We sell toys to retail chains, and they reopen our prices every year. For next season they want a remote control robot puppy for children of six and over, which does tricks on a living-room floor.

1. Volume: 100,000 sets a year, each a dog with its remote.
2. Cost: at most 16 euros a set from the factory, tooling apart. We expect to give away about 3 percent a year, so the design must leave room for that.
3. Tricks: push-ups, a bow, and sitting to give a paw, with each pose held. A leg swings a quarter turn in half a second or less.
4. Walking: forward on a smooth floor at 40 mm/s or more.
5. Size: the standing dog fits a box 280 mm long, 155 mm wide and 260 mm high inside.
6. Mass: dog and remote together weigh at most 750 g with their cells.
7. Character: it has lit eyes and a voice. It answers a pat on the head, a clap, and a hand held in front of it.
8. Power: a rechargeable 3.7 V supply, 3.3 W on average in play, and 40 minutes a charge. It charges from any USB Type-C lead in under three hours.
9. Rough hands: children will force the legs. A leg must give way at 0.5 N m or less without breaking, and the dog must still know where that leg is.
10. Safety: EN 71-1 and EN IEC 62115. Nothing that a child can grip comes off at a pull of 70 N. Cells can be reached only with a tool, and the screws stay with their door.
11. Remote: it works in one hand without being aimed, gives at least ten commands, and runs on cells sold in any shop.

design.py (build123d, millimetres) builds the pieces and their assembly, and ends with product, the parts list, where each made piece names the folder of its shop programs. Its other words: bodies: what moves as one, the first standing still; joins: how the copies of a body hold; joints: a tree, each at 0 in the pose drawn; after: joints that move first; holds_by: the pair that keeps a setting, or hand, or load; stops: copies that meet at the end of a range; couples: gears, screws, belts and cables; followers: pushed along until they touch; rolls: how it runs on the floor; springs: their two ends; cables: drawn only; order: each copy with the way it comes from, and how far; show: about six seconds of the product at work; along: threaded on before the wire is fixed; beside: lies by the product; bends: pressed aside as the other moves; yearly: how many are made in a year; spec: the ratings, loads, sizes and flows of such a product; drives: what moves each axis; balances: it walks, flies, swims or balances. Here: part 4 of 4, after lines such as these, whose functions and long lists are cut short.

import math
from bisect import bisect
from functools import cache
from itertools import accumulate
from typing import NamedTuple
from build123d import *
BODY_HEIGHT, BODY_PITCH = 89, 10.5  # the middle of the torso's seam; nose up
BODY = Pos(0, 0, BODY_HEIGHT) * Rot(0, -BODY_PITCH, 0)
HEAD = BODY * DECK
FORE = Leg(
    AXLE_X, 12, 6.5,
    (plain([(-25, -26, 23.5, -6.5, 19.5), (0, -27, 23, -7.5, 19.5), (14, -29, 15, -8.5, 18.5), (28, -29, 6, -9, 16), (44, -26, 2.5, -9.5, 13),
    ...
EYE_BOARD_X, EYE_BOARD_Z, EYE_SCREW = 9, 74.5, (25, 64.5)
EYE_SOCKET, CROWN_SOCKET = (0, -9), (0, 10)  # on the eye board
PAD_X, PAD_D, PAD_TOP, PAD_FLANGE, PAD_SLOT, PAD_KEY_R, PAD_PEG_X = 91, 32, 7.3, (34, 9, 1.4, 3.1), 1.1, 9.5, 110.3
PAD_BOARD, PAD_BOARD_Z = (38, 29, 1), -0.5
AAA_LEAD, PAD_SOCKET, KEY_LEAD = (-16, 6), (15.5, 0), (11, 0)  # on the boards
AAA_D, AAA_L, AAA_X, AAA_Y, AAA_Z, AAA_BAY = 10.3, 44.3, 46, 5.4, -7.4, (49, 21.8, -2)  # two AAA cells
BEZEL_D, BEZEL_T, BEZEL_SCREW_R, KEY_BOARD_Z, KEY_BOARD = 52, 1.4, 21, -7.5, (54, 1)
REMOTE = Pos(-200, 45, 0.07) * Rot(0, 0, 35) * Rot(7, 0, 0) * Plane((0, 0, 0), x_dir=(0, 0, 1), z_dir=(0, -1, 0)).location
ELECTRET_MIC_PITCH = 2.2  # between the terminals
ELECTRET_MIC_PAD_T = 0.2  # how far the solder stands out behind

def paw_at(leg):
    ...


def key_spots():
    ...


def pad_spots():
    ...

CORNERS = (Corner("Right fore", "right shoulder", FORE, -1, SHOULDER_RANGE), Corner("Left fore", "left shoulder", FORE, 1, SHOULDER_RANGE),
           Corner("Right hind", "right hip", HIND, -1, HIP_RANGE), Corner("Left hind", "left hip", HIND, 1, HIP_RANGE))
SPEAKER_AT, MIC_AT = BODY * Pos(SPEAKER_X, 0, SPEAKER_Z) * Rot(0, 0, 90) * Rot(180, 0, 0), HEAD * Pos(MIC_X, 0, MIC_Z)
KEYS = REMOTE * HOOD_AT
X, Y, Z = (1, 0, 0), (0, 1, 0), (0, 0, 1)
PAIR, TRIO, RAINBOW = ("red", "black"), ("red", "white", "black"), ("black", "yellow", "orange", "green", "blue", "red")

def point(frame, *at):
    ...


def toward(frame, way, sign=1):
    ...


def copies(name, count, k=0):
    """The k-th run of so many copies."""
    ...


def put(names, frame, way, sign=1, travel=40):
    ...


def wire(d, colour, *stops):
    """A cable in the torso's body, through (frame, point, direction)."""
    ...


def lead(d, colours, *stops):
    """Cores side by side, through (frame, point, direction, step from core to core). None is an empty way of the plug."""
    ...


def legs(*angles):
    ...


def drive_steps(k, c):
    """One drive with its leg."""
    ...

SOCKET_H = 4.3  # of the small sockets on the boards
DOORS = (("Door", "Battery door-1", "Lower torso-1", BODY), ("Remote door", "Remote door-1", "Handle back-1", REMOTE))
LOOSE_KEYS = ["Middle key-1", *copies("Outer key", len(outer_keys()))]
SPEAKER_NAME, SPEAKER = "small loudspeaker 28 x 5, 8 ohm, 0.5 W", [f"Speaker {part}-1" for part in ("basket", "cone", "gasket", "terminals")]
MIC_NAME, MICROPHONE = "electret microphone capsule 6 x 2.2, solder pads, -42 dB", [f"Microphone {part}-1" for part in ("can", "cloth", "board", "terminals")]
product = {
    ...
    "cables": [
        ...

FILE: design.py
        *(wire(0.6, colour, (HEAD, (EYE_BOARD_X - SOCKET_H, CROWN_SOCKET[0] + y, EYE_BOARD_Z + CROWN_SOCKET[1]), (-1, 0, 0)), (HEAD, (-5, y + 4, 74), (-0.3, 0.2, -1)),
               (HEAD, (-14, y + 7, 58), (-1, 0, 0)), (HEAD, (-21, y + 5, 72), Z), end)
          for colour, y, end in (("red", 1, (MIC_AT, (-ELECTRET_MIC_PITCH / 2, 0, -ELECTRET_MIC_PAD_T), Z)), ("black", 0, (MIC_AT, (ELECTRET_MIC_PITCH / 2, 0, -ELECTRET_MIC_PAD_T), Z)),
                                 ("green", -1, (HEAD, (-28.6, 0, 83), (-1, 0, 0.3))))),
        *(wire(0.8, colour, (REMOTE, (AAA_X + AAA_BAY[0] / 2 - 0.9, way * AAA_Y, AAA_BAY[2] - 1), (-0.2, 0, 1)), (REMOTE, (72.5, way * AAA_Y, 2.2), X),
               (REMOTE, (PAD_X + AAA_LEAD[0], way * AAA_LEAD[1], PAD_BOARD_Z), (0, 0, -1))) for colour, way in (("red", -1), ("black", 1))),
        *lead(0.7, RAINBOW, (REMOTE, (PAD_X + PAD_SOCKET[0], PAD_SOCKET[1], PAD_BOARD_Z - PAD_BOARD[2] - SOCKET_H), (0, 0, -1), Y), (REMOTE, (120, 0, -14), X, Z),
              (KEYS, (*KEY_LEAD, KEY_BOARD_Z - KEY_BOARD[1] - SOCKET_H), Z, Y)),
    ],
    "order": [
        *(step for k, c in enumerate(CORNERS) for step in drive_steps(k, c)),
        *({"group": name, "steps": [{"put": [f"@drive {n}"]}, put(f"@drive {n + 1}", BODY, Y), put(f"Tie screw-{n}", BODY, Y, 1, 25), put(f"Tie screw-{n + 1}", BODY, Y, -1, 25)]}
          for name, n in (("shoulders", 1), ("hips", 3))),
        {"group": "switch", "steps": [{"put": ["Switch board-1"]}, put(["Power switch-1", "Switch plunger-1"], BODY, X, 1, 10),
                                      put("Button spring-1", BODY, X, 1, 15), put("Power button-1", BODY, X, 1, 15)]},
        {"group": "mask", "steps": [{"put": ["Eye mask-1"]}, put(copies("Eye film", 2), HEAD, X, -1, 25)]},
        {"group": "face", "steps": [{"put": ["Face-1"]}, put("Visor-1", HEAD, X), put("Nose-1", HEAD, X), put("Nose screw-1", HEAD, X, -1, 60), put("@mask", HEAD, X, -1),
                                    put("Eye board-1", HEAD, X, -1), put(copies("Eye screw", 2), HEAD, X, -1)]},
        {"group": "skull", "steps": [{"put": ["Skull-1"]}, put("Touch foil-1", HEAD, X), put(MICROPHONE, HEAD, X), put("Right ear-1", HEAD, Y, -1), put("Left ear-1", HEAD, Y),
                                     put("Ear washer-1", HEAD, Y, 1, 10), put("Ear washer-2", HEAD, Y, -1, 10), put(copies("Ear clip", 2), HEAD, X)]},
        {"group": "top", "steps": [{"put": ["Upper torso-1"]}, put("Tail-1", BODY, Z, 1, 30), {"put": ["Tail pin-1"], "path": [point(Rot(0, -BODY_PITCH, 0), 30, 0, 0), [0, 0, -40]]},
                                   put("Collar-1", HEAD, Z), put("Neck ring-1", HEAD, Z), put(copies("Neck screw", 4), HEAD, Z, -1),
                                   put("@skull", HEAD, X, -1), put("@face", HEAD, X), put(copies("Head screw", 4), HEAD, X, -1, 50)]},
        *({"group": f"{name.lower()} mat", "steps": [{"put": [f"{name} mat-1"]}, put(copies(f"{name} pill", len(spots)), frame, Z, -1, 5)]}
          for name, spots, frame in (("Pad", pad_spots(), REMOTE), ("Key", key_spots(), KEYS))),
        {"group": "handle front", "steps": [{"put": ["Handle front-1"]}, *(put(names, REMOTE, Z, -1, 20) for names in ("Key pad-1", "@pad mat", "Pad board-1", copies("Pad screw", 4)))]},
        {"group": "keys", "steps": [{"put": ["Hood-1"]}, put("Bezel-1", KEYS, Z), *(put(names, KEYS, Z, -1) for names in (LOOSE_KEYS, "@key mat", "Key board-1", copies("Bezel screw", 4)))]},
        *({"group": name.lower(), "steps": [{"put": [door]}, put(copies(f"{name} screw", 2), frame, Z, -1, 20), put(copies(f"{name} washer", 2), frame, Z, 1, 10)]} for name, door, _, frame in DOORS),
        {"group": "charger", "steps": [{"put": ["Charge board-1"]}, put("Charge socket-1", BODY, Z, 1, 10)]},
        {"group": "remote", "steps": [{"put": ["Handle back-1"]}, put(copies("Remote door insert", 2), REMOTE, Z, -1, 20),
                                      put(["Bridge contact-1", "Plus contact-1", "Minus contact-1"], REMOTE, Z, -1, 20), put("@handle front", REMOTE, Z),
                                      put(copies("Handle screw", 3), REMOTE, Z, -1), put("@keys", KEYS, Z), put(copies("Hood screw", 4), KEYS, Z, -1, 20),
                                      *(put(names, REMOTE, Z, -1, 25) for names in ("AAA cell-1", "AAA cell-2", "@remote door"))]},
        {"put": ["Lower torso-1"]}, put(copies("Door insert", 2), BODY, Z, -1, 20),
        *(put(names, BODY, Z, 1, 70) for names in ("Grommet-1", "Cable tie-1", SPEAKER, "Speaker clamp-1", copies("Speaker screw", 2), "@charger", copies("Charge screw", 2))),
        *(put(name, BODY, Z, 1, 150) for name in ("@shoulders", "@hips")),
        *(put(names, BODY, Z, 1, 50) for names in (copies("Lug screw", 4), "@switch", "Main board-1", copies("Board screw", 2), "@top")),
        *(put(names, BODY, Z, -1, 65) for names in (copies("Torso screw", 6), "Cell foam-1", "Cell-1", "Cell plug-1", "@door")),
        put("@remote", REMOTE, Z)],
    # It travels as an inchworm on one-way rollers, 45 mm a stroke: the fore tyres hold while the hind paws are drawn up, and the hind tyres while these push.
    "show": [
        {"light": True, "seconds": 0.3},
        *({"move": {"right hip": hip, "left hip": hip, "roll": rolled}, "seconds": 0.4} for hip, rolled in ((-30, 20), (0, 45), (-30, 65), (0, 90))),
        {"move": legs(-40, -40, 15, 15), "seconds": 0.5},  # a push-up
        {"move": legs(-45, -45, -100, -100), "seconds": 0.8},  # a bow
        {"move": legs(-45, 10, -100, 50), "seconds": 0.9},  # it sits back on three legs, the right hind paw under its weight
        *({"move": {"right shoulder": lift}, "seconds": 0.35} for lift in (-95, -60, -95)),  # and gives a paw
        {"move": legs(-45, -45, -100, -100), "seconds": 0.9},
        {"move": legs(0, 0, 0, 0), "seconds": 0.7}],
    "spec": {"grams": 635, "volts": 3.7, "watts": 3.3, "run_hours": 0.67,  # from a cell that has lost a fifth
             # the torque at which any of the four clutches slips, and the 70 N pull of the toy standards
             "loads": [{"joint": CORNERS[0].joint, "newton_metres": 0.4}, *({"on": copy, "newtons": 70, "way": toward(frame, way, sign)} for copy, frame, way, sign in (
                 ("Right ear-1", HEAD, Y, -1), ("Nose-1", HEAD, X, 1), ("Tail-1", BODY, Z, 1), ("Joint cap-1", BODY, Y, -1))),
                       {"on": "Right fore inner shell-1", "newtons": 70, "way": [0, -1, 0], "at": point(CORNERS[0].limb * paw_at(FORE), 0, 0, -14)}]},
}
